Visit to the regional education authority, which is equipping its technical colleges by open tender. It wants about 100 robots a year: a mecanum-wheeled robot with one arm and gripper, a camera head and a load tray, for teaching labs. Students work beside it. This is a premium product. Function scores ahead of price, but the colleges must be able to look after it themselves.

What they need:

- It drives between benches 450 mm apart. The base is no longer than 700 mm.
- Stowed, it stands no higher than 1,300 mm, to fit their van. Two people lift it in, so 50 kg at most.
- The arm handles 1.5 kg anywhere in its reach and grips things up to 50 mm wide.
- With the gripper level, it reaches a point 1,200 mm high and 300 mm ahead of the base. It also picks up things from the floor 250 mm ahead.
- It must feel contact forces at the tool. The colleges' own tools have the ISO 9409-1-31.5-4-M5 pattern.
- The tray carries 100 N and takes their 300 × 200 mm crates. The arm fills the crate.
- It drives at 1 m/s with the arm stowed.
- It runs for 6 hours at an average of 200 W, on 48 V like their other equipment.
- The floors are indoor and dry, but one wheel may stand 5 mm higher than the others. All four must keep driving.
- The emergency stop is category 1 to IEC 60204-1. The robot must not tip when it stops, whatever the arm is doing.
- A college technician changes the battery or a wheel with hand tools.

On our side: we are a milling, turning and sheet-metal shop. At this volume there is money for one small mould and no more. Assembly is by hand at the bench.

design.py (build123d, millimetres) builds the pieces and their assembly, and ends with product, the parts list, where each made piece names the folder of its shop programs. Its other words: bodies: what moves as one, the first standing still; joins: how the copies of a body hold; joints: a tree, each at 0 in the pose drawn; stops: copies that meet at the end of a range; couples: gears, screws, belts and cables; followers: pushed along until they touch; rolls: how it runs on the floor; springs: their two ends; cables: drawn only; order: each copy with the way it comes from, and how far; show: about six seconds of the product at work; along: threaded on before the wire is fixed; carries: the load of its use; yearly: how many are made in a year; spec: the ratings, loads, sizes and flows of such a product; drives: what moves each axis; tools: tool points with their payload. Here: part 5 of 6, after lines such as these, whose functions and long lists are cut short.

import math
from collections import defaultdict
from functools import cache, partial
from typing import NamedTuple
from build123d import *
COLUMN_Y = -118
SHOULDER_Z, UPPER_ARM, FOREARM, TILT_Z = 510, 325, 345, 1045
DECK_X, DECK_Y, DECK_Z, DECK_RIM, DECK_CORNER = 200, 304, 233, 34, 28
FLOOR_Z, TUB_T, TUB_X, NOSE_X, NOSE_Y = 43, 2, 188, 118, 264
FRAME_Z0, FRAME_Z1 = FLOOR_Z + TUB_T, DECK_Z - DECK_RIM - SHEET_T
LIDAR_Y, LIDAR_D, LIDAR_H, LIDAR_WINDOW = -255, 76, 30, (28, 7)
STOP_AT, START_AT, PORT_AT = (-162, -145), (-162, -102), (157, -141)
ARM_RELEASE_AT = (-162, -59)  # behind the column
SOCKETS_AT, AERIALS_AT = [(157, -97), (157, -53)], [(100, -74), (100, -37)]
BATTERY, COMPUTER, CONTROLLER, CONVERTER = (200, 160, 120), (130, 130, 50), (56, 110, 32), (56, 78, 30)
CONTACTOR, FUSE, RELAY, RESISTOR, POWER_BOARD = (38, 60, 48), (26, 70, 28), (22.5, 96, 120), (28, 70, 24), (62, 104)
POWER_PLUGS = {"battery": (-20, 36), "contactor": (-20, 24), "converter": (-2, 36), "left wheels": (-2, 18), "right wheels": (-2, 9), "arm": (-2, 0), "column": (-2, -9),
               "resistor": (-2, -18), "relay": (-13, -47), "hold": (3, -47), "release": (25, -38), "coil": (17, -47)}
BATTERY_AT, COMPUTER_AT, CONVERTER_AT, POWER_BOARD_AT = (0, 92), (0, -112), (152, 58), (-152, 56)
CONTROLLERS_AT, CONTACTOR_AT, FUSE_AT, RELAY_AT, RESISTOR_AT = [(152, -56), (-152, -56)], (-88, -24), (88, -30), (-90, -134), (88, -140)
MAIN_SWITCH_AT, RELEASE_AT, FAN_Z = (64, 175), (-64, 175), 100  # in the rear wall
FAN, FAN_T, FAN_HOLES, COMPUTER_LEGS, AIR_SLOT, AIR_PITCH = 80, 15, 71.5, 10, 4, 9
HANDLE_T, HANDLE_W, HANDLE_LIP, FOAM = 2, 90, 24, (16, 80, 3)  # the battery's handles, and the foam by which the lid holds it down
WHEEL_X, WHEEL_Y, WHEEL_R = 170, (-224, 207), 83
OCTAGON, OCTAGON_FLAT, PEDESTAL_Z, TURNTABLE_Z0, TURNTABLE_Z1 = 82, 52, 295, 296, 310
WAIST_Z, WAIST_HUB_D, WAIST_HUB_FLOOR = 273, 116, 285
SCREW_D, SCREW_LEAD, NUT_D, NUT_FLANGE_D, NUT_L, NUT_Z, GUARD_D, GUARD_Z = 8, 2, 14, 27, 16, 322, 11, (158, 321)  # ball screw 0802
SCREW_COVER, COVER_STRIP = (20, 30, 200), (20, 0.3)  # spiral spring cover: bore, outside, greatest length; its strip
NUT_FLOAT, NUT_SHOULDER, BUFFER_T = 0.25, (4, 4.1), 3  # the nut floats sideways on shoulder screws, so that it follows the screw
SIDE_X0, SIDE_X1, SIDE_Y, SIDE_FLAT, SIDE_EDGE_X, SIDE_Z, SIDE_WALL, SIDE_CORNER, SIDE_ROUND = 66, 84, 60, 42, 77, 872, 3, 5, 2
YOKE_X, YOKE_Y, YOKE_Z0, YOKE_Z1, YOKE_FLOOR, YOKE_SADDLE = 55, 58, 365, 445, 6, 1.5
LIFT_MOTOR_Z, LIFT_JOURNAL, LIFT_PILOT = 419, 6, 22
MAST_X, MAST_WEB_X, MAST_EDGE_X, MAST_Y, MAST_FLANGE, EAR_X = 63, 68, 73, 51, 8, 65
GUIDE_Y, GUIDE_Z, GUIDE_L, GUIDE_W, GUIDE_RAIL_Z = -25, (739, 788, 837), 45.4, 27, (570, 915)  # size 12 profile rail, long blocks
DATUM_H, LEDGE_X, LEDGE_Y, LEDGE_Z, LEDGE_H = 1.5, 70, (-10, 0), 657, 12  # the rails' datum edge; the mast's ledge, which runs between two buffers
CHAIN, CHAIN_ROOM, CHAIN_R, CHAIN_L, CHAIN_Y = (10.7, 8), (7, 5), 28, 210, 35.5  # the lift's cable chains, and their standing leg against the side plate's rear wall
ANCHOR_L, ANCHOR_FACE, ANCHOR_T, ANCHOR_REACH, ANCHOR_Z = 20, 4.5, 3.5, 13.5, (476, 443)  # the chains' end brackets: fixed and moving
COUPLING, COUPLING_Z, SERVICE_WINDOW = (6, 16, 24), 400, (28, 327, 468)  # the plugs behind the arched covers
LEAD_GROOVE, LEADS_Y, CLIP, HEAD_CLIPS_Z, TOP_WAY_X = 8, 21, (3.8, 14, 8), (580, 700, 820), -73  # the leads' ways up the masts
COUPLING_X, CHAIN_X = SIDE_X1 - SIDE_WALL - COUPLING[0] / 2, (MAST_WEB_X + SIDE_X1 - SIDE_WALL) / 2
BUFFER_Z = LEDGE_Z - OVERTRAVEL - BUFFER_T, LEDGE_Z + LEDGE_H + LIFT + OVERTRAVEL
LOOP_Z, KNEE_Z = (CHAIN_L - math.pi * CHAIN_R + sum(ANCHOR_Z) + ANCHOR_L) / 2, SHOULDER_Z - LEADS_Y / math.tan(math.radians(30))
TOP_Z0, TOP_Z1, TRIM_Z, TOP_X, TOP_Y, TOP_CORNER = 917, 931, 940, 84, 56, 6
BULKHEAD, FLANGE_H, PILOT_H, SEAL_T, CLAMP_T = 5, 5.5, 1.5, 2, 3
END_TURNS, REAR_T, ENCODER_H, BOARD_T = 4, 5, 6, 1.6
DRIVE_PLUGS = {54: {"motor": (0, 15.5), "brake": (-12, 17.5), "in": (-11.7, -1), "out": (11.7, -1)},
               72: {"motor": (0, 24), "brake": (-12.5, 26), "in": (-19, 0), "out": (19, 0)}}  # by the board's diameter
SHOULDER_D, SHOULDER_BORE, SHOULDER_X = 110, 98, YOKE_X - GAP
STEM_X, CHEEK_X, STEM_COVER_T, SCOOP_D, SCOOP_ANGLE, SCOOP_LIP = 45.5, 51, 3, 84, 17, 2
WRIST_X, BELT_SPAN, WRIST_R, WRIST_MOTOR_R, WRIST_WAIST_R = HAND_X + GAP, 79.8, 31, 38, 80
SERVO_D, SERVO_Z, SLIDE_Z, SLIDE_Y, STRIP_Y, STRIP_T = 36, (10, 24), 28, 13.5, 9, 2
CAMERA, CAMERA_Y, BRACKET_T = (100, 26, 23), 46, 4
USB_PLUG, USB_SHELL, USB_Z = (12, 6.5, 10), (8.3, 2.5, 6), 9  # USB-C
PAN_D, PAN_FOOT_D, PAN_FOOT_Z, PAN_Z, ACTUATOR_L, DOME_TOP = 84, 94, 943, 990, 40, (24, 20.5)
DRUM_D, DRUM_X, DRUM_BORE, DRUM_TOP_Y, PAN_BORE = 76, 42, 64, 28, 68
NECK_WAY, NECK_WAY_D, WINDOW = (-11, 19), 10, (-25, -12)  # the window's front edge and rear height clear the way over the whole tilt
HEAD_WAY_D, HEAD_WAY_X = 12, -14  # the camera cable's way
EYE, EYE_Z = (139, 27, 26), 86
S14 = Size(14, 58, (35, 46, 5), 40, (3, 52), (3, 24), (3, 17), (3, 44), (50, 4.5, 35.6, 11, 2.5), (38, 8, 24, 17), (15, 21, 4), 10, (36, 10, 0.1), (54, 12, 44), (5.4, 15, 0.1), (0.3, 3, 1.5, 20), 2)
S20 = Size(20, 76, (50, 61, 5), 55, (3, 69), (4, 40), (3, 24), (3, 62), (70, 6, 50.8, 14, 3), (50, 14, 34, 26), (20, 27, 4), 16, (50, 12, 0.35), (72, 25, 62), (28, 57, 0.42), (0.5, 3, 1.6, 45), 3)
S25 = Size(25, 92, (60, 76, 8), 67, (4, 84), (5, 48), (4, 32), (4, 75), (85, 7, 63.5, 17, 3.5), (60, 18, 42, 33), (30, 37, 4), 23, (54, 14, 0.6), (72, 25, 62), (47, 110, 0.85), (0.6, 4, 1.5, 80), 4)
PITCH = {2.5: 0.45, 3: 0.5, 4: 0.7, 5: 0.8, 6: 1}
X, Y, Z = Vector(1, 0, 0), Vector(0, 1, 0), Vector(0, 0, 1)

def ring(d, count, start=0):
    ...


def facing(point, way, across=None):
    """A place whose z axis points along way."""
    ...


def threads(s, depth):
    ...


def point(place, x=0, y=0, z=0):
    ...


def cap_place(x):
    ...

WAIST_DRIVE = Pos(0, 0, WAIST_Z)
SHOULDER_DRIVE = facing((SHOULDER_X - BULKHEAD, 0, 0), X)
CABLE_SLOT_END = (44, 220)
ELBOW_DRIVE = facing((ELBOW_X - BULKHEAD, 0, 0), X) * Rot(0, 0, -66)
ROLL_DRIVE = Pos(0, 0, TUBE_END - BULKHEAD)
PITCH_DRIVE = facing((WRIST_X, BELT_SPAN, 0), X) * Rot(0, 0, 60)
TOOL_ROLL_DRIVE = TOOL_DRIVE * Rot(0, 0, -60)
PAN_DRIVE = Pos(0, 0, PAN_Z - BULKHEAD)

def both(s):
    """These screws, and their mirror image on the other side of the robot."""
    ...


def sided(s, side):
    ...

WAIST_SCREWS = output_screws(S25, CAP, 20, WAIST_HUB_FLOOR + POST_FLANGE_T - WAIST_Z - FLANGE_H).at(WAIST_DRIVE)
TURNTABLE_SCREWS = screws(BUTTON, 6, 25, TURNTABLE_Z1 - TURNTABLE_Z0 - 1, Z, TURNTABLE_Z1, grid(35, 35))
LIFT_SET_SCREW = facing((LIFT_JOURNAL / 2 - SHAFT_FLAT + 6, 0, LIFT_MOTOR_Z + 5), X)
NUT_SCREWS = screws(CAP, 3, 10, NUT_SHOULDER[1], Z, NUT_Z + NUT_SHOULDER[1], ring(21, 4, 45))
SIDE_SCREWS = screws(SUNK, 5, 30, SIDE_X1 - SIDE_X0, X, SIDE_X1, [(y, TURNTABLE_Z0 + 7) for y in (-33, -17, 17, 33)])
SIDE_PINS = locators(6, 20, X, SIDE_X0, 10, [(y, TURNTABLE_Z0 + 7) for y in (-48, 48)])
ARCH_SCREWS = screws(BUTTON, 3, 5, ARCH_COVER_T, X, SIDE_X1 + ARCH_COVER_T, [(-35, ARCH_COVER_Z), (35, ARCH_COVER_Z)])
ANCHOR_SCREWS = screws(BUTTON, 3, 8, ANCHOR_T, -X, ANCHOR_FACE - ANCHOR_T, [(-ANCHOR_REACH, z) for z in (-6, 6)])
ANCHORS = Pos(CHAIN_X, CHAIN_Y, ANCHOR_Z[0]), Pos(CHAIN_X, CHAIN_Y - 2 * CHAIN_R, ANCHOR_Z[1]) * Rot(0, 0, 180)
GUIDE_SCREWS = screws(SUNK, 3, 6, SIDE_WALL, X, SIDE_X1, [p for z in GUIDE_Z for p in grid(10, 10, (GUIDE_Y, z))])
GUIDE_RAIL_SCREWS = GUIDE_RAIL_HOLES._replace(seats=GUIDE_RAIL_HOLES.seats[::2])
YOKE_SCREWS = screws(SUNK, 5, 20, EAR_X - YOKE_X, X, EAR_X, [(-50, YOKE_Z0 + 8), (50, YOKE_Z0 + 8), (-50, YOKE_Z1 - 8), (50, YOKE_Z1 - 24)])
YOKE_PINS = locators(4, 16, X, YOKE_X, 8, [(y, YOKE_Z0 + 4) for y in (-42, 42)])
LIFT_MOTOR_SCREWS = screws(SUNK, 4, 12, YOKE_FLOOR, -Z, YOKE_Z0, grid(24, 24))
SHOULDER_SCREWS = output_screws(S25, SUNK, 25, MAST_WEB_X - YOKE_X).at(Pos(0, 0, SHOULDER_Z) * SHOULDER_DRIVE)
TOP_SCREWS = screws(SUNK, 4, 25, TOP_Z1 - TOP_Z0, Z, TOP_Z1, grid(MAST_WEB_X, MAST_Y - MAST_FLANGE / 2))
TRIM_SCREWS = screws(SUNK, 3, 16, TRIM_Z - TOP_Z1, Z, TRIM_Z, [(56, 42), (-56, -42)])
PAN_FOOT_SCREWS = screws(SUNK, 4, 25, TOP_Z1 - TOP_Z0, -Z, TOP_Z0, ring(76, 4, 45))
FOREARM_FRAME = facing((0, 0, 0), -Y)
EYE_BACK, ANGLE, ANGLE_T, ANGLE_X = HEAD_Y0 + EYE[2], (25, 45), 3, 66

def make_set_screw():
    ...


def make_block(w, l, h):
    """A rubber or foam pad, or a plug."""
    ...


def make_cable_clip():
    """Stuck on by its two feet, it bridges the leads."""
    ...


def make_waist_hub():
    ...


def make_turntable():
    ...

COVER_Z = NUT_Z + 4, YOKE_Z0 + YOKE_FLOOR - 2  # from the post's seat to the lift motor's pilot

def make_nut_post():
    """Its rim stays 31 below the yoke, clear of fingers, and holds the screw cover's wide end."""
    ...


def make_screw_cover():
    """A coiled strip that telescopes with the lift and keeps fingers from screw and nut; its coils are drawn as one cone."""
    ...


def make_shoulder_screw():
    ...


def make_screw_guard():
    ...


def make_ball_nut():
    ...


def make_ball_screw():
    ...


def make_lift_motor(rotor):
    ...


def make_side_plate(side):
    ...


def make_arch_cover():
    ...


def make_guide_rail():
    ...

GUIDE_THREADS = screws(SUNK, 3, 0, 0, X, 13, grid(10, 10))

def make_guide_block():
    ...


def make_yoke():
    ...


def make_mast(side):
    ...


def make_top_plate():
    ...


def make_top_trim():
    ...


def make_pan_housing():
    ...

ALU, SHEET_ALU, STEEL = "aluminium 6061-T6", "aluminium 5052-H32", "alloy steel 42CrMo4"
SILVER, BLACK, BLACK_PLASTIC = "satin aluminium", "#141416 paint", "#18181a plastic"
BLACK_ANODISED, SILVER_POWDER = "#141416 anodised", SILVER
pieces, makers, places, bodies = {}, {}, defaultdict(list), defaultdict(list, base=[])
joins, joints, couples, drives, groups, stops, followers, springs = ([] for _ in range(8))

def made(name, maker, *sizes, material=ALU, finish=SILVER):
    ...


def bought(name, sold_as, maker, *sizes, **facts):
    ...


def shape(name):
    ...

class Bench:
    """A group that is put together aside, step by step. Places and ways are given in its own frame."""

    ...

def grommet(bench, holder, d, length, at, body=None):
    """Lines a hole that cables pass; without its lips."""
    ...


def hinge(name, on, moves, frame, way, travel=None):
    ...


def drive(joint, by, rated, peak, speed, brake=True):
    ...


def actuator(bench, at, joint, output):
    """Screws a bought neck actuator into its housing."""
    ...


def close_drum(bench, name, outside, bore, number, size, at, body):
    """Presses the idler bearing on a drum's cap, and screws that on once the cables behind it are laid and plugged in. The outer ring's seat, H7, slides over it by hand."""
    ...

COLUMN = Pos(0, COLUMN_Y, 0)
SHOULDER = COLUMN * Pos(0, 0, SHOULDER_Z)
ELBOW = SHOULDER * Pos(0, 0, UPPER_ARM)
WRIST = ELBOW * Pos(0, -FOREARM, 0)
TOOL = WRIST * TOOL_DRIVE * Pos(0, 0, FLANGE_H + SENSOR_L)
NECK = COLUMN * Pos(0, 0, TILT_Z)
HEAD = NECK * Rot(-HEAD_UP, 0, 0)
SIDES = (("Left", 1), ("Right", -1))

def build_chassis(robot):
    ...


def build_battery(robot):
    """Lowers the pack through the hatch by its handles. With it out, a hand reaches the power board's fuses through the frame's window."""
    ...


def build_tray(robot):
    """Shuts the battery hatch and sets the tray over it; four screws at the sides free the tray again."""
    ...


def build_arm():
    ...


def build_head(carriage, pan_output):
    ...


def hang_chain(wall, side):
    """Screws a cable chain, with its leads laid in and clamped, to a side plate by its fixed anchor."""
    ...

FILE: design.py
def build_column(robot):
    column, post, carriage, top, pan = (Bench(name, body, COLUMN) for name, body in (("column", "column"), ("nut post", "column"), ("carriage", "carriage"), ("top plate", "carriage"), ("pan housing", "carriage")))
    column.steps = robot.steps
    column.put(made("Waist hub", make_waist_hub, finish=BLACK_ANODISED), Z, 30)
    stand = post.put(made("Nut post", make_nut_post, finish=BLACK_ANODISED))
    for _, side in SIDES:
        grommet(post, stand, 12, 6, facing((side * (S25.tube / 2 - 1), 0, TURNTABLE_Z0 + 4), X * side))
    joins.append([post.put(made("Screw guard", make_screw_guard), -Z, 60), stand, "glue"])
    sold_as = f"ball screw {SCREW_D} x {SCREW_LEAD} with flanged nut"
    nut, screw = post.unit([(bought("Ball nut", sold_as, make_ball_nut, grams=35, material="steel", finish="bright steel"), "column"),
                            (bought("Ball screw", sold_as, make_ball_screw, grams=82, material="steel", finish="bright steel"), "lift screw")], Z, 190)
    thread = [{"male": True, "d": 3, "pitch": PITCH[3], "from": [0, 0, -NUT_SHOULDER[1]], "to": [0, 0, -NUT_SCREWS.length]}]
    post.put(bought("Shoulder screw", "shoulder screw 4 x 4, M3", make_shoulder_screw, grams=1.2, material="steel", finish="blackened steel", threads=thread), Z, 25, NUT_SCREWS.seats)
    column.take(post, Z, 170)
    column.screw(WAIST_SCREWS)
    table = column.put(made("Turntable", make_turntable), Z, 110)
    column.screw(TURNTABLE_SCREWS)
    column.pin(both(SIDE_PINS), table)
    cover = column.put(bought("Screw cover", "telescopic spiral spring cover {} x {}, to {} long, 15 N".format(*SCREW_COVER), make_screw_cover, grams=50, material="spring steel", finish="blackened steel"), Z, 110, Pos(0, 0, COVER_Z[0]))
    springs.append({"copy": cover, "from": ["column", point(COLUMN, z=COVER_Z[0])], "to": ["carriage", point(COLUMN, z=COVER_Z[1])]})

    carriage.pin(both(YOKE_PINS), carriage.put(made("Yoke", make_yoke)))
    sold_as = "flat servo motor 60 with CAN driver, 48 V 100 W, 0.3 N m, hollow shaft on thrust bearings, brake with its own supply, multi-turn absolute encoder"
    motor = carriage.unit([(bought("Lift motor", sold_as, make_lift_motor, False, grams=460, material="aluminium", finish=BLACK, threads=threads(LIFT_MOTOR_SCREWS, 8)), "carriage"),
                           (bought("Lift motor shaft", sold_as, make_lift_motor, True, grams=60, material="steel", finish="bright steel",
                                   threads=[{"male": False, "d": 5, "pitch": 0.8, "from": point(LIFT_SET_SCREW), "to": point(LIFT_SET_SCREW, z=-6)}]), "lift screw")], X, 100)
    carriage.steps[-1] = {"put": motor, "path": [[0, 0, 2.5], [100, 0, 0]]}
    carriage.screw(LIFT_MOTOR_SCREWS)
    hinge("lift screw", "carriage", "lift screw", COLUMN * Pos(0, 0, YOKE_Z0), Z)
    couples.append({"follows": "lift screw", "drive": "lift", "ratio": 360 / SCREW_LEAD, "between": [screw, nut], "unit": True})
    drive("lift", motor, 600, 1200, 80)
    arm = build_arm()
    sold_as = "profile rail 12 with long blocks"
    for title, side in SIDES:
        mast = Bench(f"{title} mast", "carriage", COLUMN)
        plate = mast.put(made(f"{title} mast", make_mast, side))
        if side < 0:
            carriage.take(arm, -X, 160)
            carriage.screw(SHOULDER_SCREWS)
            close_drum(carriage, "Shoulder cap", SHOULDER_D, SHOULDER_BORE, 6804, (20, 32, 7), Pos(0, 0, SHOULDER_Z) * cap_place(SHOULDER_X), "upper arm")
        clip = bought("Cable clip", "adhesive cable clip {:g} x {:g}".format(LEAD_GROOVE, CLIP[0]), make_cable_clip, grams=0.3, material="PA6", finish=BLACK_PLASTIC)
        joins.extend([copy, plate, "glue"] for copy in mast.put(clip, X * side, 15, [Pos(side * EAR_X, LEADS_Y, z) * Rot(0, 0, 90 - 90 * side) for z in (ANCHOR_Z[1], *HEAD_CLIPS_Z * (side < 0))]))
        foot = Pos(side * MAST_WEB_X, GUIDE_Y, 0) * Rot(0, 0, 90 - 90 * side)
        mast.put(bought("Guide rail", sold_as, make_guide_rail, grams=220, material="steel", finish="bright steel"), X * side, 15, foot)
        mast.screw(sided(GUIDE_RAIL_SCREWS, side))
        for z in GUIDE_Z:
            mast.put(bought("Guide block", sold_as, make_guide_block, grams=54, material="steel", finish="bright steel", threads=threads(GUIDE_THREADS, 3.8)), Z, TRIM_Z + 10 - z, foot * Pos(0, 0, z), "column")
        carriage.take(mast, X * side, 30)
        carriage.screw(sided(YOKE_SCREWS, side))
    column.take(carriage, Z, 70)
    column.put(bought("Set screw", "ISO4026 M5x6", make_set_screw), X, 8, LIFT_SET_SCREW, "lift screw")
    for title, side in SIDES:
        wall = Bench(f"{title} side plate", "column", COLUMN)
        plate = wall.put(made(f"{title} side plate", make_side_plate, side))
        for name, z in zip(("Lower buffer", "Upper buffer"), BUFFER_Z):
            stop = bought(name, f"rubber pad 10 x 10 x {BUFFER_T}, 90 Shore A", make_block, 10, 10, BUFFER_T, grams=0.4, material="polyurethane rubber", finish="black rubber")
            joins.append([wall.put(stop, -X * side, 25, Pos(side * (LEDGE_X + 5), sum(LEDGE_Y) / 2, z)), plate, "glue"])
        hang_chain(wall, side)
        coupling = bought("Cable coupling", "keyed in-line coupling {} x {} x {}, ten ways".format(*COUPLING), make_block, *COUPLING, grams=3, material="plastic", finish=BLACK_PLASTIC)
        joins.append([wall.put(coupling, -X * side, 25, Pos(side * COUPLING_X, SIDE_FLAT - 2 - COUPLING[1] / 2, COUPLING_Z)), plate, "glue"])
        column.take(wall, X * side, 40)
        column.screw(sided(SIDE_SCREWS, side))
        column.screw(sided(GUIDE_SCREWS, side))
        column.screw(sided(ANCHOR_SCREWS.at(ANCHORS[1]), side), "carriage", 25)  # through the service window
        column.put(made("Arch cover", make_arch_cover, material=SHEET_ALU, finish=BLACK), X * side, 10, Rot(0, 0, 90 - 90 * side))
        column.screw(sided(ARCH_SCREWS, side))

    pan.put(made("Pan housing", make_pan_housing))
    pan_output = actuator(pan, PAN_DRIVE, "head pan", "neck")
    top.put(made("Top plate", make_top_plate))
    top.take(pan, Z, 10)
    top.screw(PAN_FOOT_SCREWS)
    column.take(top, Z, 10)
    column.screw(TOP_SCREWS, "carriage")
    column.put(made("Top trim", make_top_trim, material="PA12", finish=BLACK), Z, 80, body="carriage")
    column.screw(TRIM_SCREWS, "carriage")
    build_head(column, pan_output)


robot = Bench("robot", "base")
tyres = build_chassis(robot)
build_battery(robot)
build_tray(robot)
build_column(robot)


# Cables

BUS, WRIST_BUS, VIDEO, FLAT, BEND = 3.5, 3, 2.5, 1.2, 3.15  # diameters, the thickness of a bus where its cores lie side by side, and the bends' radius in diameters
LANE_X = {BUS: CHAIN_X + 1.3, VIDEO: CHAIN_X - 1.8}  # side by side in the chain


def cable(d, *legs, finish="black rubber"):
    """A cable along legs of (body, frame, corners ...), with each corner rounded; a corner may give its radius as a fourth number."""
    route = [(body, Vector(point(frame, *corner[:3]))) for body, frame, *corners in legs for corner in corners]
    radii = [corner[3] if len(corner) > 3 else BEND * d for _, _, *corners in legs for corner in corners]
    ways = [b - a for (_, a), (_, b) in zip(route, route[1:])]
    turns = [0, *[math.radians(a.get_angle(b)) for a, b in zip(ways, ways[1:])], 0]
    wanted = [r * math.tan(turn / 2) for r, turn in zip(radii, turns)]
    share = [min(1, 0.995 * way.length / (a + b or 1)) for way, a, b in zip(ways, wanted, wanted[1:])]
    through = [(*route[0], ways[0])]
    for k, (body, at) in enumerate(route[1:-1], 1):
        back, a, b = wanted[k] * min(share[k - 1:k + 1]), ways[k - 1].normalized(), ways[k].normalized()
        middle = [(body, at + (b - a).normalized() * (back * math.tan(turns[k] / 4)), a + b)] if turns[k] > 0.9 else []
        through += [(body, at - a * back, a), *middle, (body, at + b * back, b)] if back > 0.3 else [(body, at, b)]
    through.append((*route[-1], ways[-1]))
    apart = [stop for stop, before in zip(through, [None, *through]) if not before or (stop[1] - before[1]).length > 0.5 or stop is through[-1]]
    return {"d": d, "finish": finish, "through": [[body, [round(v, 2) for v in at], [round(v, 4) for v in way.normalized()]] for body, at, way in apart]}


def terminal(at, size, x=0, y=0):
    return at[0] + x, at[1] + 10 - size[1] / 2 + y, FRAME_Z0 + size[2] + COMPUTER_LEGS * (size == COMPUTER)


def computer(x, row=1):
    return terminal(COMPUTER_AT, COMPUTER, x, 4 * row)


def power_plug(name, x=0):
    return POWER_BOARD_AT[0] + POWER_PLUGS[name][0] + x, POWER_BOARD_AT[1] + POWER_PLUGS[name][1], FRAME_Z0 + 12 + BOARD_T


def overhead(start, z, *corners):
    """A leg in the base that rises or drops from start, runs at one height, and drops or rises to its last corner."""
    run = [(*corner[:2], z) for corner in (start, *corners)]
    return "base", Location(), *[start] * (start != run[0]), *run, *[corners[-1]] * (corners[-1] != run[-1])


DRIVES = {"waist": (S25, "base", COLUMN * WAIST_DRIVE), "shoulder": (S25, "upper arm", SHOULDER * SHOULDER_DRIVE), "elbow": (S20, "forearm", ELBOW * ELBOW_DRIVE),
          "roll": (S14, "forearm", ELBOW * FOREARM_FRAME * ROLL_DRIVE), "pitch": (S14, "wrist", WRIST * PITCH_DRIVE), "tool": (S14, "hand", WRIST * TOOL_ROLL_DRIVE)}


def behind(name, *corners):
    """A leg in a cartridge, by x, y and the height behind its board."""
    s, body, frame = DRIVES[name]
    return body, frame, *[(x, y, s.board_z - BOARD_T - h) for x, y, h in corners]


def mouth(name, plug):
    """Where the cores leave a plug: the bus plugs face the board's hole, the others its rim."""
    x, y = DRIVE_PLUGS[DRIVES[name][0].board[0]][plug]
    return (x - math.copysign(4.7, x), -y, 1) if plug in ("in", "out") else (x, -y - (4.7 if plug == "motor" else 2.5), 1)


def flat(*legs):
    return cable(FLAT, *legs, finish="grey rubber")


def joint_leads(name):
    """The winding's cores, round the board's notch, and the brake's, each to its own plug."""
    s = DRIVES[name][0]
    rim, lead, level = s.board[0] / 2, 4 - s.motor[0] / 2, lambda z: s.board_z - BOARD_T - z
    motor, brake = mouth(name, "motor"), mouth(name, "brake")
    return [cable(FLAT, behind(name, (0, lead, level(s.rear_z + 2)), (0, lead, level(s.brake_z + 6)), (0, 2 - rim, level(s.brake_z - 1)), (0, 2 - rim, 1), motor), finish="orange rubber"),
            cable(0.7, behind(name, (-6, 3 - s.brake[0] / 2, level(s.brake_z)), (-6, 3 - s.brake[0] / 2, level(s.brake_z - 3.5)), (-4.6, 3.4 - rim, level(s.brake_z - 3.5)), (-4.6, 3.4 - rim, 1),
                              (brake[0], brake[1] - 3, 1), brake), finish="blue rubber")]


def base_cables():
    contactor, fuse, converter = (partial(terminal, at, size) for at, size in ((CONTACTOR_AT, CONTACTOR), (FUSE_AT, FUSE), (CONVERTER_AT, CONVERTER)))
    relay, deck = partial(terminal, RELAY_AT, RELAY), lambda at, depth: (*at, DECK_Z - depth)
    pole_y, pole_z, switch_x, rear, high = BATTERY_AT[1] + 3 - BATTERY[1] / 2, FRAME_Z0 + HANDLE_T + BATTERY[2] - 4, MAIN_SWITCH_AT[0], NOSE_Y - 30, MAIN_SWITCH_AT[1] - 3
    beside, red = BATTERY[0] / 2 + HANDLE_T + 3.2, dict(finish="red rubber")
    found = [cable(6, overhead((20, pole_y, pole_z), pole_z, (20, -22), fuse(-5)), **red),
             cable(6, overhead(fuse(5), high, (beside, -10), (beside, 150), (switch_x + 4, 195), (switch_x + 4, rear, high)), **red),
             cable(6, overhead((switch_x - 4, rear, high), high, (switch_x - 4, 186), (-beside, 186), (-beside, 80), power_plug("battery", 3.6)), **red),
             cable(6, overhead((-20, pole_y, pole_z), pole_z, (-20, -24), (-182, -24), (-182, 60), power_plug("battery", -3.6))),
             *[cable(6, overhead(contactor(x), 140 + x, (-174 - x / 2, -44), power_plug("contactor", -0.45 * x)), **red) for x in (-8, 8)],
             cable(3, overhead(contactor(0), 104, (-92, -26), (-135, -26), power_plug("coil"))),
             cable(2.5, overhead(contactor(0, 4), 174, relay(0, 1))),  # the mirror contact
             cable(5, overhead(deck(SOCKETS_AT[1], 26), 149, (126, -40), (0, -40, 149)), ("base", Location(), (0, -5, pole_z), (0, pole_y, pole_z))),  # charging
             cable(3, overhead(deck((SOCKETS_AT[1][0], SOCKETS_AT[1][1] - 6), 26), 176, (60, -62), (60, -174), relay(1, -2))),  # the charging socket's break contacts
             cable(4, overhead(power_plug("converter"), 130, (-140, 50), (-140, -12), (128, -12), converter(-14))),
             cable(4, overhead(converter(0), 118, (140, -36), (50, -36), computer(26))),
             cable(2.5, overhead(converter(14), 164, (beside, 80), (beside, 180), (30, NOSE_Y - TUB_T - FAN_T / 2, FAN_Z + FAN / 2))),
             cable(4, overhead(power_plug("resistor"), 113, (-164, -70), (60, -70), terminal(RESISTOR_AT, RESISTOR))),
             cable(2.5, overhead(terminal(RESISTOR_AT, RESISTOR, 6, -3), 173, (40, -178), relay(-1, -5))),  # the resistor's thermal switch
             cable(3, overhead((RELEASE_AT[0], rear, high + 7), high + 7, (RELEASE_AT[0], 195), (-beside, 150), (-beside, 60), power_plug("release"))),
             cable(3, overhead(deck(ARM_RELEASE_AT, 30), 168, (-125, -20), power_plug("release", 2.5))),
             cable(3, overhead(power_plug("relay"), 179, (-160, -80), (-100, -80), relay(0, 5))),
             cable(3, overhead(deck(START_AT, 30), 180, (-104, -98), relay(-4, 5))),
             cable(3, ("base", Location(), (STOP_AT[0] + 6, STOP_AT[1] + 7, DECK_Z - 24), (-144, -112, DECK_Z - 24)), overhead((-144, -112, 195), 176, (-130, -106), (-105, -106), (-105, -160), relay(-4, -2))),
             cable(2.5, overhead(relay(4, -4), 178, computer(-27, -1))),
             cable(5, overhead(deck(SOCKETS_AT[0], 26), 169, (60, -97), computer(20.5))),
             cable(3.5, ("base", Location(), deck(PORT_AT, 16), deck(PORT_AT, 29), (140, -108, DECK_Z - 29)), overhead((140, -108, 185), 160, (50, -108), computer(14))),
             cable(3.5, ("base", Location(), deck((0, LIDAR_Y + 3), 0), deck((0, LIDAR_Y + 3), 12)), overhead((0, LIDAR_Y + 12, 190), 140, computer(0, -1))),
             *[cable(2, ("base", Location(), deck(at, 10), deck(at, 16)), overhead((at[0] - 24, at[1] + 4, 200), 149 + 4 * k, (50, -140), computer(20 + 6 * k, -1))) for k, at in enumerate(AERIALS_AT)],
             *[cable(1.5, overhead(power_plug("hold", x), 76 + x, power_plug(name, 3))) for name, x in (("arm", 5), ("column", 2.5))],
             cable(2.5, overhead(computer(-15), 118, (-60, -60), (-157, -60), (-157, 20), power_plug("column", -3.2)))]
    for (title, side), at in zip(SIDES, CONTROLLERS_AT):
        port, across = lambda x, y=0: terminal(at, CONTROLLER, side * x, y), lambda y: [(-136, y), (136, y)] * (side > 0)
        front = side * 11, WHEEL_Y[0], WHEEL_R + 25
        found += [cable(5, overhead(power_plug(f"{title.lower()} wheels"), 135 if side > 0 else 97, *([(-146, 40), (-146, 0), *across(-24)] if side > 0 else [(-171, 34), (-171, -30)]), port(-18))),
                  cable(6, overhead(port(-9), 141, (side * 128, -76), (side * 70, -76), (side * 70, -180), front)),
                  cable(6, overhead(port(0), 156, (side * 134, -60), (side * 122, -30), (side * 122, 30), (side * beside, 90), (side * beside, 184), (side * 60, 188), (side * 60, 246, 156)), ("rear axle", Location(), (side * 60, 246, 118), (side * 50, WHEEL_Y[1] + 25, WHEEL_R + 15))),
                  cable(3, overhead(port(18, 4), 130, (side * 130, -80), (side * 40, -80), computer(12 * side - 10))),
                  cable(3, overhead(port(18, -4), 177 + 2 * side, (side * 168, -86), (side * 14 - 66, -86), (side * 14 - 66, -150), relay(4, 2.5 - 2.5 * side))),
                  cable(2, overhead(power_plug("hold", -2.5 - 2.5 * side), 90 + 2 * side, *across(-20), port(9)))]
    return found


def waist_run(side, y):
    """Up round the screw guard and out under the turntable. All four leads bow the same way, side by side: the bow is their slack for the waist's turn."""
    r, low, high, groove, steps = (S25.tube - 2 + GUARD_D) / 4, WAIST_Z + S25.board_z + 8, WAIST_HUB_FLOOR, TURNTABLE_Z0 + 5.5, 10
    start = math.degrees(math.atan2(y, side * math.sqrt(r * r - y * y)))
    bow = [(*ring(2 * r, 1, start + 80 * math.sin(math.pi * k / steps) ** 2)[0], low + (high - low) * k / steps) for k in range(steps + 1)]
    return [("base", COLUMN, *bow[:steps // 2]), ("column", COLUMN, *bow[steps // 2:], (*bow[-1][:2], groove), (side * COUPLING_X, y, groove), (side * COUPLING_X, y, groove + 24))]


def coupled(d, side, below, above, **more):
    """A lead from the base to its coupling behind an arched cover, and on through a cable chain to the carriage."""
    y, x, end, top = CHAIN_Y - 7 * (d == VIDEO), side * LANE_X[d], COUPLING_Z + COUPLING[2], LOOP_Z + CHAIN_R
    return [cable(d, *below, ("column", COLUMN, (side * COUPLING_X, y, COUPLING_Z - 25), (side * COUPLING_X, y, COUPLING_Z)), **more),
            cable(d, ("column", COLUMN, (side * COUPLING_X, y, end), (side * COUPLING_X, y, end + 10), (x, CHAIN_Y, ANCHOR_Z[0] - ANCHOR_L), (x, CHAIN_Y, top, CHAIN_R)),
                  ("carriage", COLUMN, (x, CHAIN_Y - 2 * CHAIN_R, top, CHAIN_R)), *above, **more)]


def cable_chain(side):
    """The links round both leads, from the side plate's anchor over one loop to the mast's; as a round sleeve."""
    x, y, top, (fixed, moving) = side * CHAIN_X, CHAIN_Y - 2 * CHAIN_R, LOOP_Z + CHAIN_R, (z + ANCHOR_L / 2 for z in ANCHOR_Z)
    return cable(CHAIN[1], ("column", COLUMN, (x, CHAIN_Y, fixed), (x, CHAIN_Y, top, CHAIN_R)), ("carriage", COLUMN, (x, y, top, CHAIN_R), (x, y, moving)), finish=BLACK_PLASTIC)


def under_clip(d, side, aside):
    """From a chain's moving anchor, round to the clip at the foot of the mast's groove."""
    z = ANCHOR_Z[1] - 32 - aside
    return (side * LANE_X[d], CHAIN_Y - 2 * CHAIN_R, z), (side * (EAR_X + d / 2 + 0.1), LEADS_Y + aside, z)


def into_shoulder(d, aside):
    """Up the left mast's groove and into the shoulder's bore."""
    x, y = EAR_X + d / 2 + 0.1, LEADS_Y + aside
    return "carriage", COLUMN, *under_clip(d, 1, aside), (x, y, YOKE_Z1 + 8), (x - 1, y, KNEE_Z - 10), (x - 1, y, KNEE_Z), (x - 1, aside, SHOULDER_Z), (10, 2 * aside, SHOULDER_Z)


def upper_arm_run(y):
    """Along the stem, across its top window and up the left cheek into the elbow."""
    way = (Vector(*CABLE_SLOT_END) - Vector(0, UPPER_ARM)).normalized()
    groove = lambda along, x=CHEEK_X - 1.9: (x, along * way.X - y * way.Y, UPPER_ARM + along * way.Y + y * way.X)
    return "upper arm", SHOULDER, (-45.5, 20 + y, 25 - y), (-41.5, 33 + y, 50 - y / 2), (-41.5, 42 + y, 68), (-41.5, 52 + y, 92), (-41.5, 52 + y, 206), groove(113), groove(-4), groove(-4, 10)


def clock_spring(gap):
    """The slack for the wrist's pitch: a turn under the right cover, and half a turn into the trunnion, this far inside the widest way."""
    corners = []
    for angle in range(0, 541, 30):
        r, dive = 21.5 - gap - 11.2 * min(angle / 360, 1), min(max(angle - 300, 0) / 240, 1)
        corners.append((-45 + (19.7 - gap / 4) * (1 - math.cos(math.pi * dive)) / 2, *ring(2 * r, 1, 90 + angle)[0]))
    return [("wrist", WRIST, (-45, 30, 21.5 - gap), *corners[:9]), ("hand", WRIST, *corners[9:])]


def arm_cables():
    """The bus from board to board, round between the joints and flat at the plugs, and the wrist camera's lead beside it."""
    found, waist = [], waist_run(1, 1.9)
    into = lambda name, *corners: flat(behind(name, *corners, mouth(name, "in")))
    out_of = lambda name, *corners: flat(behind(name, mouth(name, "out"), *corners))
    wrist = lambda *corners: ("wrist", WRIST, *corners)
    feed = tuple(point(DRIVES["waist"][2], *behind("waist", (-10.5, 0, 8))[2]))
    found += [cable(BUS, overhead(power_plug("arm"), 143, (-132, 20), (-132, -50), (-50, -50), feed)), cable(2, overhead(computer(-9), 165, feed)), into("waist", (-10.5, 0, 8), (-10.5, 0, 1)),
              flat(behind("waist", mouth("waist", "out"), (7.8, 1.9, 1)), waist[0][:3])]
    found += coupled(BUS, 1, waist, [into_shoulder(BUS, -1.5), behind("shoulder", (-4, 0, -8))])
    found += [into("shoulder", (-4, 0, -8), (-4, 0, 1)), out_of("shoulder", (10, 0, 1), (10, 8, 4), (14, 13, 5.4)),
              cable(BUS, behind("shoulder", (14, 13, 5.4)), upper_arm_run(1.7), behind("elbow", (-3.5, 2, -8))), into("elbow", (-3.5, 2, -8), (-3.5, 2, 1)),
              out_of("elbow", (9, 0, 1), (9, -12, 4), (3.2, -20, 4), (3.2, -34.5, 4), (3.2, -34.5, -19), (2, -45, -19)),
              cable(BUS, behind("elbow", (2, -45, -19), (1.4, -50, -19)), ("forearm", ELBOW * FOREARM_FRAME, (-15, -12, 70)), behind("roll", (-3, 1, 20), (-3, 1, 8))), into("roll", (-3, 1, 8), (-3, 1, 1))]
    for name in ("roll", "tool"):
        found.append(out_of(name, (1.8, 1.2, 1), (1.6, 1.4, -8)))
    found += [cable(WRIST_BUS, behind("roll", (1.6, 1.4, -8), (1.6, 1.4, -40)), wrist((2, BELT_SPAN + 70, 1.6), (3, BELT_SPAN + 27.1, 1.7), (-10, BELT_SPAN + 27.1, 0.5)), behind("pitch", (3.2, -26.8, -9), (3.2, -26.8, -3))),
              out_of("pitch", (3, 1, 1), (3, 8, 3), (3.5, 14, 6)),
              cable(WRIST_BUS, behind("pitch", (3.5, 14, 6), (4.5, 24, 10.9)), *clock_spring(0), behind("tool", (3.2, -26.8, -14), (3.2, -26.8, -3))),
              *[into(name, (3.2, -26.8, -3), (3.2, -26.8, 3.6), (3.2, 1, 3.6)) for name in ("pitch", "tool")],
              cable(WRIST_BUS, behind("tool", (1.6, 1.4, -8), (1.6, 1.4, -40)), ("gripper", TOOL, (2.2, 0, -24), (2.2, 0, -2))),
              flat(("gripper", TOOL, (2.2, 0, -2), (2.2, 0, 6.2), (13, 0, 6.2), (13, 0, SERVO_Z[0] + 4))),
              flat(("gripper", TOOL, (1, -13, SERVO_Z[0] + 4), (1, -13, 6.2), (1, -2, 6.2), (1, -2, -9), (1.2, -S14.tube / 2, -13)))]
    video = [into_shoulder(VIDEO, 1.9), behind("shoulder", (3, 2, 7), (11, 17, 7)), upper_arm_run(-1.5),
             behind("elbow", (-1, -1.5, -12), (-1, -1.5, 3.6), (-2.4, -35.3, 3.6), (-2.4, -35.3, -14.4), (-2.4, -50, -14.4)), ("forearm", ELBOW * FOREARM_FRAME, (-19, -15.5, 74)), behind("roll", (-1.6, -2.4, 18), (-0.9, -1.8, -20), (-0.9, -1.8, -40)),
             wrist((0, BELT_SPAN + 70, -1.7), (2, BELT_SPAN + 27.1, -1.7), (-9, BELT_SPAN + 27.1, -3.5)), behind("pitch", (-2.4, -27, -10), (-2.4, -26.4, 10.9), (-2, 20, 10.9)), *clock_spring(2.9),
             behind("tool", (-2.4, -26.4, -14), (-2.4, -25.2, 5.4), (-0.8, -2, 5.4), (-0.8, -2, -40)),
             ("gripper", TOOL, (-1.6, -1.4, -24), (-1.6, -1.4, 8.5), (0, 16, 8.5), (0, CAMERA_Y - CAMERA[1] / 2 - USB_PLUG[2], 8.5))]
    found += coupled(VIDEO, 1, [overhead(computer(8), 150, (7.8, COLUMN_Y - 1.6, 170)), *waist_run(1, -1.6)], video, finish="blue rubber")
    return found + [lead for name in DRIVES for lead in joint_leads(name)]

def head_cables():
    """The column bus through lift motor, pan and tilt actuators, and the head camera's lead beside it."""
    socket_z, rear, floor = LIFT_MOTOR_Z - 14, PAN_Z - BULKHEAD - ACTUATOR_L, TOP_Z0 + 6
    mast = lambda d, y, end: [(-EAR_X - d / 2 - 0.1, LEADS_Y + y, HEAD_CLIPS_Z[-1] + 12), (TOP_WAY_X, y, TOP_Z0 - 35), (TOP_WAY_X, y, floor + 3), (end, y, floor + 3)]
    way, z = Vector(*NECK_WAY).normalized(), PAN_Z - TILT_Z
    across = lambda along, aside, z: (along * way.X + aside * way.Y, along * way.Y - aside * way.X, z)
    neck = lambda aside: ("neck", NECK, across(-1, aside, z - 8), across(-1, aside, z + 8), across(22.5, aside, z + 8), across(18, aside, z + 38))
    bus = coupled(BUS, -1, [overhead(power_plug("column"), 122, (-140, 22), (-140, -54), (-45, -54), (-7.8, COLUMN_Y + 1.9, 170)), *waist_run(-1, 1.9)],
                  [("carriage", COLUMN, (-LANE_X[BUS], CHAIN_Y - 2 * CHAIN_R, socket_z), (-40, -9, socket_z), (-26, -9, socket_z))])
    video = [("carriage", COLUMN, *under_clip(VIDEO, -1, 1.7), *mast(VIDEO, 1.7, -1.8), (-1.8, 0, rear + 5)), neck(-1.6),
             ("head", HEAD, (-21, 8, 6), (HEAD_WAY_X, 0, 28), (HEAD_WAY_X, 0, EYE_Z - 2), (HEAD_WAY_X, EYE_BACK + USB_PLUG[2], EYE_Z - 2))]
    return [*bus, cable(WRIST_BUS, ("carriage", COLUMN, (-26, 9, socket_z), (-40, 9, socket_z), (-EAR_X - WRIST_BUS / 2 - 0.1, LEADS_Y - 1.6, socket_z), *mast(WRIST_BUS, -1.6, -18), (-18, -1.6, rear + 4))),
            cable(WRIST_BUS, ("carriage", COLUMN, (19, -3, rear + 4), (19, -3, floor), (1.1, 1.5, floor), (1.1, 1.5, rear + 5)), neck(1.4),
                  ("head", HEAD, (-10, 23, 6), (-10, 12, 23), (-10.5, -10, 23), (-14, -18, -2), (DRUM_X - BULKHEAD - ACTUATOR_L + 4, -18, -2))),
            *coupled(VIDEO, -1, [overhead(computer(-3), 148, (-7.8, COLUMN_Y - 1.6, 170)), *waist_run(-1, -1.6)], video, finish="blue rubber")]


# Supply rails
#   48 V standing: battery, 25 Ah, through the 40 A main fuse and the main switch to the power board; feeds the converter, and the safety relay and release buttons (3 A fuse each).
#   Charging, 4 A: from the socket straight to the pack's own port, whose diode keeps the socket dead. The pack charges with the key off, and all behind the key stays dead.
#   48 V switched: from the contactor, which closes 0.5 s after the precharge begins; left and right wheel controllers (10 A fuse each), arm bus and column bus (5 A each).
#   The controller keeps the arm's joints together under 5 A; the bus's power plugs bear 5.5 A and 250 V, its signal plugs 1 A and 125 V.
#   Above 57 V the chopper burns braking energy in the 8 ohm resistor, 400 W in short pulses. Should it stick, its 3 A fuse blows; the resistor's own thermal switch and fuse back that up.
#   48 V hold lines, which alone feed the brake coils: wheels (0.6 A), from the safety relay or the rear wall's release button; arm (0.4 A), from the relay or the deck's release button,
#   which also enables the joint boards' bridges; lift (0.1 A), from the relay only, and switched by the lift's driver.
#   12 V, 8 A: converter to fan and computer, which feeds the lidar (12 V) and both cameras (5 V) through their cables.
#   3.3 V, 0.6 A: made on each drive board, from the bus or the arm's hold line, for its controller and encoder reader.
# Drivers and inputs
#   Wheel motors, with brake and encoder: a channel each of the two wheel controllers, by one cable a motor; CAN from the computer, hold line from the power board.
#   Waist, shoulder, elbow (6 A a phase) and the three wrist joints (2 A): each its own drive board, with a plug each for motor and brake and the reader of both encoder rings
#   soldered on; the arm bus runs from board to board, and on to gripper servo and force sensor. Computer and last unit terminate each CAN line.
#   Lift motor with its brake, pan and tilt actuators: drivers and absolute encoders built in, one after another on the column bus. The lift's driver never pushes downward.
#   Lidar, cameras, aerials, network socket and service port: each its own cable to the computer.
#   Safety relay, each by its own cable: the stop button's and the charging socket's two break contacts and the resistor's thermal switch in its stop chain;
#   the start button and the contactor's mirror contact in its start loop.
# Stopping (category 1 of IEC 60204-1)
#   An open stop chain drops the safety relay. At once it tells the computer and the wheel controllers, which slow the base at 1.5 m/s2, less than tips or rocks it, and halt the arm.
#   After 1 s it cuts the hold lines, the controllers' torque and the contactor: all brakes close, whatever the software does. The start button resets it if the contactor's mirror contact is closed.
#   Should the supply fail on the move, the wheel brakes slip at 1.5 m/s2. The controller draws the arm in before the base drives; with it still partly out or the lift up, the base is held to 0.5 m/s.
#   With the drives dead, the rear wall's button, while held, frees the wheels alone. The deck's, within reach of the arm, lets the joint boards open their brakes in short pulses,
#   so that the joints give way to a hand and cannot fall. Neither opens the lift's brake: the lift comes down under power only.
# Each bus is a sleeved bundle of five loose cores (48 V, minus, hold, CAN pair), which bear the joints' twist, and ends in a power plug of 7 x 2 and a signal plug of 5.5 x 3.2.
# These, and the camera leads' keyed plugs of 6 x 3, pass every bore. Buses and camera leads part at the couplings behind the arched covers, and bend at 8 diameters or more in the chains.
# Leads are drawn to their terminals without plugs and ties
cables = base_cables() + arm_cables() + head_cables() + [cable_chain(side) for _, side in SIDES]

if __name__ == "__main__":
    assembly = Compound(children=[
        *[at * shape("Tub") for at in places["Tub"]],  # Tub
        *[at * shape("Axle beam") for at in places["Axle beam"]],  # Axle beam
        *[at * shape("Pivot bush") for at in places["Pivot bush"]],  # Pivot bush
        *[at * shape("Dowel 4x16") for at in places["Dowel 4x16"]],  # Dowel 4x16
        *[at * shape("Diamond pin 4x16") for at in places["Diamond pin 4x16"]],  # Diamond pin 4x16
        *[at * shape("Hanger") for at in places["Hanger"]],  # Hanger
        *[at * shape("Wheel gearmotor") for at in places["Wheel gearmotor"]],  # Wheel gearmotor
        *[at * shape("Wheel gearmotor shaft") for at in places["Wheel gearmotor shaft"]],  # Wheel gearmotor shaft
        *[at * shape("Key") for at in places["Key"]],  # Key
        *[at * shape("Bearing block") for at in places["Bearing block"]],  # Bearing block
        *[at * shape("Cap screw M5x25") for at in places["Cap screw M5x25"]],  # Cap screw M5x25
        *[at * shape("Wheel hub") for at in places["Wheel hub"]],  # Wheel hub
        *[at * shape("Left hand wheel plate") for at in places["Left hand wheel plate"]],  # Left hand wheel plate
        *[at * shape("Roller core") for at in places["Roller core"]],  # Roller core
        *[at * shape("Roller") for at in places["Roller"]],  # Roller
        *[at * shape("Roller axle") for at in places["Roller axle"]],  # Roller axle
        *[at * shape("Button screw M3x8") for at in places["Button screw M3x8"]],  # Button screw M3x8
        *[at * shape("Guard ring") for at in places["Guard ring"]],  # Guard ring
        *[at * shape("Inner disc") for at in places["Inner disc"]],  # Inner disc
        *[at * shape("Button screw M3x12") for at in places["Button screw M3x12"]],  # Button screw M3x12
        *[at * shape("Bearing 6805") for at in places["Bearing 6805"]],  # Bearing 6805
        *[at * shape("Bearing spacer") for at in places["Bearing spacer"]],  # Bearing spacer
        *[at * shape("Cap screw M5x20") for at in places["Cap screw M5x20"]],  # Cap screw M5x20
        *[at * shape("Right hand wheel plate") for at in places["Right hand wheel plate"]],  # Right hand wheel plate
        *[at * shape("Pivot pin") for at in places["Pivot pin"]],  # Pivot pin
        *[at * shape("Pivot plate") for at in places["Pivot plate"]],  # Pivot plate
        *[at * shape("Frame side") for at in places["Frame side"]],  # Frame side
        *[at * shape("Cross wall") for at in places["Cross wall"]],  # Cross wall
        *[at * shape("Button screw M3x16") for at in places["Button screw M3x16"]],  # Button screw M3x16
        *[at * shape("Cap screw M6x55") for at in places["Cap screw M6x55"]],  # Cap screw M6x55
        *[at * shape("Plunger washer") for at in places["Plunger washer"]],  # Plunger washer
        *[at * shape("Plunger sleeve") for at in places["Plunger sleeve"]],  # Plunger sleeve
        *[at * shape("Rocker spring") for at in places["Rocker spring"]],  # Rocker spring
        *[at * shape("Spring seat") for at in places["Spring seat"]],  # Spring seat
        *[at * shape("Lock nut M6") for at in places["Lock nut M6"]],  # Lock nut M6
        *[at * shape("Button screw M5x20") for at in places["Button screw M5x20"]],  # Button screw M5x20
        *[at * shape("Rocker pad") for at in places["Rocker pad"]],  # Rocker pad
        *[at * shape("Front well liner") for at in places["Front well liner"]],  # Front well liner
        *[at * shape("Rear well liner") for at in places["Rear well liner"]],  # Rear well liner
        *[at * shape("Button screw M4x10") for at in places["Button screw M4x10"]],  # Button screw M4x10
        *[at * shape("Button screw M4x8") for at in places["Button screw M4x8"]],  # Button screw M4x8
        *[at * shape("Computer") for at in places["Computer"]],  # Computer
        *[at * shape("Standoff M4x10") for at in places["Standoff M4x10"]],  # Standoff M4x10
        *[at * shape("Converter") for at in places["Converter"]],  # Converter
        *[at * shape("Contactor") for at in places["Contactor"]],  # Contactor
        *[at * shape("Safety relay") for at in places["Safety relay"]],  # Safety relay
        *[at * shape("Brake resistor") for at in places["Brake resistor"]],  # Brake resistor
        *[at * shape("Main fuse") for at in places["Main fuse"]],  # Main fuse
        *[at * shape("Wheel controller") for at in places["Wheel controller"]],  # Wheel controller
        *[at * shape("Fan") for at in places["Fan"]],  # Fan
        *[at * shape("Main switch") for at in places["Main switch"]],  # Main switch
        *[at * shape("Release switch") for at in places["Release switch"]],  # Release switch
        *[at * shape("Release button") for at in places["Release button"]],  # Release button
        *[at * shape("Panel nut M22") for at in places["Panel nut M22"]],  # Panel nut M22
        *[at * shape("Panel nut M16") for at in places["Panel nut M16"]],  # Panel nut M16
        *[at * shape("Carrying handle") for at in places["Carrying handle"]],  # Carrying handle
        *[at * shape("Cap screw M4x16") for at in places["Cap screw M4x16"]],  # Cap screw M4x16
        *[at * shape("Standoff M3x12") for at in places["Standoff M3x12"]],  # Standoff M3x12
        *[at * shape("Button screw M3x6") for at in places["Button screw M3x6"]],  # Button screw M3x6
        *[at * shape("Power board") for at in places["Power board"]],  # Power board
        *[at * shape("Top sheet") for at in places["Top sheet"]],  # Top sheet
        *[at * shape("Deck") for at in places["Deck"]],  # Deck
        *[at * shape("Pedestal") for at in places["Pedestal"]],  # Pedestal
        *[at * shape("Gear case 25") for at in places["Gear case 25"]],  # Gear case 25
        *[at * shape("Output bearing 25 outer ring") for at in places["Output bearing 25 outer ring"]],  # Output bearing 25 outer ring
        *[at * shape("Output bearing 25 inner ring") for at in places["Output bearing 25 inner ring"]],  # Output bearing 25 inner ring
        *[at * shape("Output flange 25") for at in places["Output flange 25"]],  # Output flange 25
        *[at * shape("Clamp ring 25") for at in places["Clamp ring 25"]],  # Clamp ring 25
        *[at * shape("Diamond pin 5x8") for at in places["Diamond pin 5x8"]],  # Diamond pin 5x8
        *[at * shape("Flexspline 25") for at in places["Flexspline 25"]],  # Flexspline 25
        *[at * shape("Spring pin 4x12") for at in places["Spring pin 4x12"]],  # Spring pin 4x12
        *[at * shape("Cap screw M4x12") for at in places["Cap screw M4x12"]],  # Cap screw M4x12
        *[at * shape("Circular spline 25") for at in places["Circular spline 25"]],  # Circular spline 25
        *[at * shape("Rotor shaft 25") for at in places["Rotor shaft 25"]],  # Rotor shaft 25
        *[at * shape("Motor rotor 25") for at in places["Motor rotor 25"]],  # Motor rotor 25
        *[at * shape("Bearing 6706 outer ring") for at in places["Bearing 6706 outer ring"]],  # Bearing 6706 outer ring
        *[at * shape("Bearing 6706 inner ring") for at in places["Bearing 6706 inner ring"]],  # Bearing 6706 inner ring
        *[at * shape("Motor case 25") for at in places["Motor case 25"]],  # Motor case 25
        *[at * shape("Motor stator 25") for at in places["Motor stator 25"]],  # Motor stator 25
        *[at * shape("Wave washer 25") for at in places["Wave washer 25"]],  # Wave washer 25
        *[at * shape("Wave generator 25") for at in places["Wave generator 25"]],  # Wave generator 25
        *[at * shape("Tube seal 25") for at in places["Tube seal 25"]],  # Tube seal 25
        *[at * shape("Rear plate 25") for at in places["Rear plate 25"]],  # Rear plate 25
        *[at * shape("Grommet 4.2x6") for at in places["Grommet 4.2x6"]],  # Grommet 4.2x6
        *[at * shape("Cap screw M4x55") for at in places["Cap screw M4x55"]],  # Cap screw M4x55
        *[at * shape("Brake 25") for at in places["Brake 25"]],  # Brake 25
        *[at * shape("Brake disc 25") for at in places["Brake disc 25"]],  # Brake disc 25
        *[at * shape("Cap screw M2.5x16") for at in places["Cap screw M2.5x16"]],  # Cap screw M2.5x16
        *[at * shape("Motor encoder ring 25") for at in places["Motor encoder ring 25"]],  # Motor encoder ring 25
        *[at * shape("Cable tube 25") for at in places["Cable tube 25"]],  # Cable tube 25
        *[at * shape("Output encoder ring 25") for at in places["Output encoder ring 25"]],  # Output encoder ring 25
        *[at * shape("Standoff M3x20") for at in places["Standoff M3x20"]],  # Standoff M3x20
        *[at * shape("Large drive board") for at in places["Large drive board"]],  # Large drive board
        *[at * shape("Encoder reader 25") for at in places["Encoder reader 25"]],  # Encoder reader 25
        *[at * shape("Lip seal 25") for at in places["Lip seal 25"]],  # Lip seal 25
        *[at * shape("Countersunk screw M4x12") for at in places["Countersunk screw M4x12"]],  # Countersunk screw M4x12
        *[at * shape("Cap screw M6x16") for at in places["Cap screw M6x16"]],  # Cap screw M6x16
        *[at * shape("Lidar") for at in places["Lidar"]],  # Lidar
        *[at * shape("Service port") for at in places["Service port"]],  # Service port
        *[at * shape("Button screw M3x5") for at in places["Button screw M3x5"]],  # Button screw M3x5
        *[at * shape("Stop switch") for at in places["Stop switch"]],  # Stop switch
        *[at * shape("Stop button") for at in places["Stop button"]],  # Stop button
        *[at * shape("Start switch") for at in places["Start switch"]],  # Start switch
        *[at * shape("Start button") for at in places["Start button"]],  # Start button
        *[at * shape("Network socket") for at in places["Network socket"]],  # Network socket
        *[at * shape("Charging socket") for at in places["Charging socket"]],  # Charging socket
        *[at * shape("Aerial") for at in places["Aerial"]],  # Aerial
        *[at * shape("Panel nut M6") for at in places["Panel nut M6"]],  # Panel nut M6
        *[at * shape("Tray rail") for at in places["Tray rail"]],  # Tray rail
        *[at * shape("Button screw M5x12") for at in places["Button screw M5x12"]],  # Button screw M5x12
        *[at * shape("Front bearing block") for at in places["Front bearing block"]],  # Front bearing block
        *[at * shape("Cap screw M5x12") for at in places["Cap screw M5x12"]],  # Cap screw M5x12
        *[at * shape("End washer") for at in places["End washer"]],  # End washer
        *[at * shape("Outer disc") for at in places["Outer disc"]],  # Outer disc
        *[at * shape("Countersunk screw M3x12") for at in places["Countersunk screw M3x12"]],  # Countersunk screw M3x12
        *[at * shape("Battery") for at in places["Battery"]],  # Battery
        *[at * shape("Battery handle") for at in places["Battery handle"]],  # Battery handle
        *[at * shape("Foam strip") for at in places["Foam strip"]],  # Foam strip
        *[at * shape("Cap screw M4x8") for at in places["Cap screw M4x8"]],  # Cap screw M4x8
        *[at * shape("Hatch lid") for at in places["Hatch lid"]],  # Hatch lid
        *[at * shape("Tray top") for at in places["Tray top"]],  # Tray top
        *[at * shape("Tray rim") for at in places["Tray rim"]],  # Tray rim
        *[at * shape("Tray bearer") for at in places["Tray bearer"]],  # Tray bearer
        *[at * shape("Tray foot") for at in places["Tray foot"]],  # Tray foot
        *[at * shape("Waist hub") for at in places["Waist hub"]],  # Waist hub
        *[at * shape("Nut post") for at in places["Nut post"]],  # Nut post
        *[at * shape("Grommet 12x6") for at in places["Grommet 12x6"]],  # Grommet 12x6
        *[at * shape("Screw guard") for at in places["Screw guard"]],  # Screw guard
        *[at * shape("Ball nut") for at in places["Ball nut"]],  # Ball nut
        *[at * shape("Ball screw") for at in places["Ball screw"]],  # Ball screw
        *[at * shape("Shoulder screw") for at in places["Shoulder screw"]],  # Shoulder screw
        *[at * shape("Turntable") for at in places["Turntable"]],  # Turntable
        *[at * shape("Button screw M6x25") for at in places["Button screw M6x25"]],  # Button screw M6x25
        *[at * shape("Dowel 6x20") for at in places["Dowel 6x20"]],  # Dowel 6x20
        *[at * shape("Diamond pin 6x20") for at in places["Diamond pin 6x20"]],  # Diamond pin 6x20
        *[at * shape("Screw cover") for at in places["Screw cover"]],  # Screw cover
        *[at * shape("Yoke") for at in places["Yoke"]],  # Yoke
        *[at * shape("Lift motor") for at in places["Lift motor"]],  # Lift motor
        *[at * shape("Lift motor shaft") for at in places["Lift motor shaft"]],  # Lift motor shaft
        *[at * shape("Upper arm") for at in places["Upper arm"]],  # Upper arm
        *[at * shape("Elbow housing") for at in places["Elbow housing"]],  # Elbow housing
        *[at * shape("Gear case 20") for at in places["Gear case 20"]],  # Gear case 20
        *[at * shape("Output bearing 20 outer ring") for at in places["Output bearing 20 outer ring"]],  # Output bearing 20 outer ring
        *[at * shape("Output bearing 20 inner ring") for at in places["Output bearing 20 inner ring"]],  # Output bearing 20 inner ring
        *[at * shape("Output flange 20") for at in places["Output flange 20"]],  # Output flange 20
        *[at * shape("Clamp ring 20") for at in places["Clamp ring 20"]],  # Clamp ring 20
        *[at * shape("Diamond pin 4x8") for at in places["Diamond pin 4x8"]],  # Diamond pin 4x8
        *[at * shape("Flexspline 20") for at in places["Flexspline 20"]],  # Flexspline 20
        *[at * shape("Spring pin 3x10") for at in places["Spring pin 3x10"]],  # Spring pin 3x10
        *[at * shape("Cap screw M3x8") for at in places["Cap screw M3x8"]],  # Cap screw M3x8
        *[at * shape("Circular spline 20") for at in places["Circular spline 20"]],  # Circular spline 20
        *[at * shape("Rotor shaft 20") for at in places["Rotor shaft 20"]],  # Rotor shaft 20
        *[at * shape("Motor rotor 20") for at in places["Motor rotor 20"]],  # Motor rotor 20
        *[at * shape("Bearing 6704 outer ring") for at in places["Bearing 6704 outer ring"]],  # Bearing 6704 outer ring
        *[at * shape("Bearing 6704 inner ring") for at in places["Bearing 6704 inner ring"]],  # Bearing 6704 inner ring
        *[at * shape("Motor case 20") for at in places["Motor case 20"]],  # Motor case 20
        *[at * shape("Motor stator 20") for at in places["Motor stator 20"]],  # Motor stator 20
        *[at * shape("Wave washer 20") for at in places["Wave washer 20"]],  # Wave washer 20
        *[at * shape("Wave generator 20") for at in places["Wave generator 20"]],  # Wave generator 20
        *[at * shape("Tube seal 20") for at in places["Tube seal 20"]],  # Tube seal 20
        *[at * shape("Rear plate 20") for at in places["Rear plate 20"]],  # Rear plate 20
        *[at * shape("Cap screw M3x50") for at in places["Cap screw M3x50"]],  # Cap screw M3x50
        *[at * shape("Brake 20") for at in places["Brake 20"]],  # Brake 20
        *[at * shape("Brake disc 20") for at in places["Brake disc 20"]],  # Brake disc 20
        *[at * shape("Motor encoder ring 20") for at in places["Motor encoder ring 20"]],  # Motor encoder ring 20
        *[at * shape("Cable tube 20") for at in places["Cable tube 20"]],  # Cable tube 20
        *[at * shape("Output encoder ring 20") for at in places["Output encoder ring 20"]],  # Output encoder ring 20
        *[at * shape("Standoff M3x18") for at in places["Standoff M3x18"]],  # Standoff M3x18
        *[at * shape("Encoder reader 20") for at in places["Encoder reader 20"]],  # Encoder reader 20
        *[at * shape("Lip seal 20") for at in places["Lip seal 20"]],  # Lip seal 20
        *[at * shape("Forearm tube") for at in places["Forearm tube"]],  # Forearm tube
        *[at * shape("Gear case 14") for at in places["Gear case 14"]],  # Gear case 14
        *[at * shape("Output bearing 14 outer ring") for at in places["Output bearing 14 outer ring"]],  # Output bearing 14 outer ring
        *[at * shape("Output bearing 14 inner ring") for at in places["Output bearing 14 inner ring"]],  # Output bearing 14 inner ring
        *[at * shape("Output flange 14") for at in places["Output flange 14"]],  # Output flange 14
        *[at * shape("Clamp ring 14") for at in places["Clamp ring 14"]],  # Clamp ring 14
        *[at * shape("Diamond pin 3x8") for at in places["Diamond pin 3x8"]],  # Diamond pin 3x8
        *[at * shape("Flexspline 14") for at in places["Flexspline 14"]],  # Flexspline 14
        *[at * shape("Spring pin 2x8") for at in places["Spring pin 2x8"]],  # Spring pin 2x8
        *[at * shape("Circular spline 14") for at in places["Circular spline 14"]],  # Circular spline 14
        *[at * shape("Rotor shaft 14") for at in places["Rotor shaft 14"]],  # Rotor shaft 14
        *[at * shape("Motor rotor 14") for at in places["Motor rotor 14"]],  # Motor rotor 14
        *[at * shape("Bearing 6702 outer ring") for at in places["Bearing 6702 outer ring"]],  # Bearing 6702 outer ring
        *[at * shape("Bearing 6702 inner ring") for at in places["Bearing 6702 inner ring"]],  # Bearing 6702 inner ring
        *[at * shape("Motor case 14") for at in places["Motor case 14"]],  # Motor case 14
        *[at * shape("Motor stator 14") for at in places["Motor stator 14"]],  # Motor stator 14
        *[at * shape("Wave washer 14") for at in places["Wave washer 14"]],  # Wave washer 14
        *[at * shape("Wave generator 14") for at in places["Wave generator 14"]],  # Wave generator 14
        *[at * shape("Tube seal 14") for at in places["Tube seal 14"]],  # Tube seal 14
        *[at * shape("Rear plate 14") for at in places["Rear plate 14"]],  # Rear plate 14
        *[at * shape("Cap screw M3x40") for at in places["Cap screw M3x40"]],  # Cap screw M3x40
        *[at * shape("Brake 14") for at in places["Brake 14"]],  # Brake 14
        *[at * shape("Brake disc 14") for at in places["Brake disc 14"]],  # Brake disc 14
        *[at * shape("Cap screw M2.5x12") for at in places["Cap screw M2.5x12"]],  # Cap screw M2.5x12
        *[at * shape("Motor encoder ring 14") for at in places["Motor encoder ring 14"]],  # Motor encoder ring 14
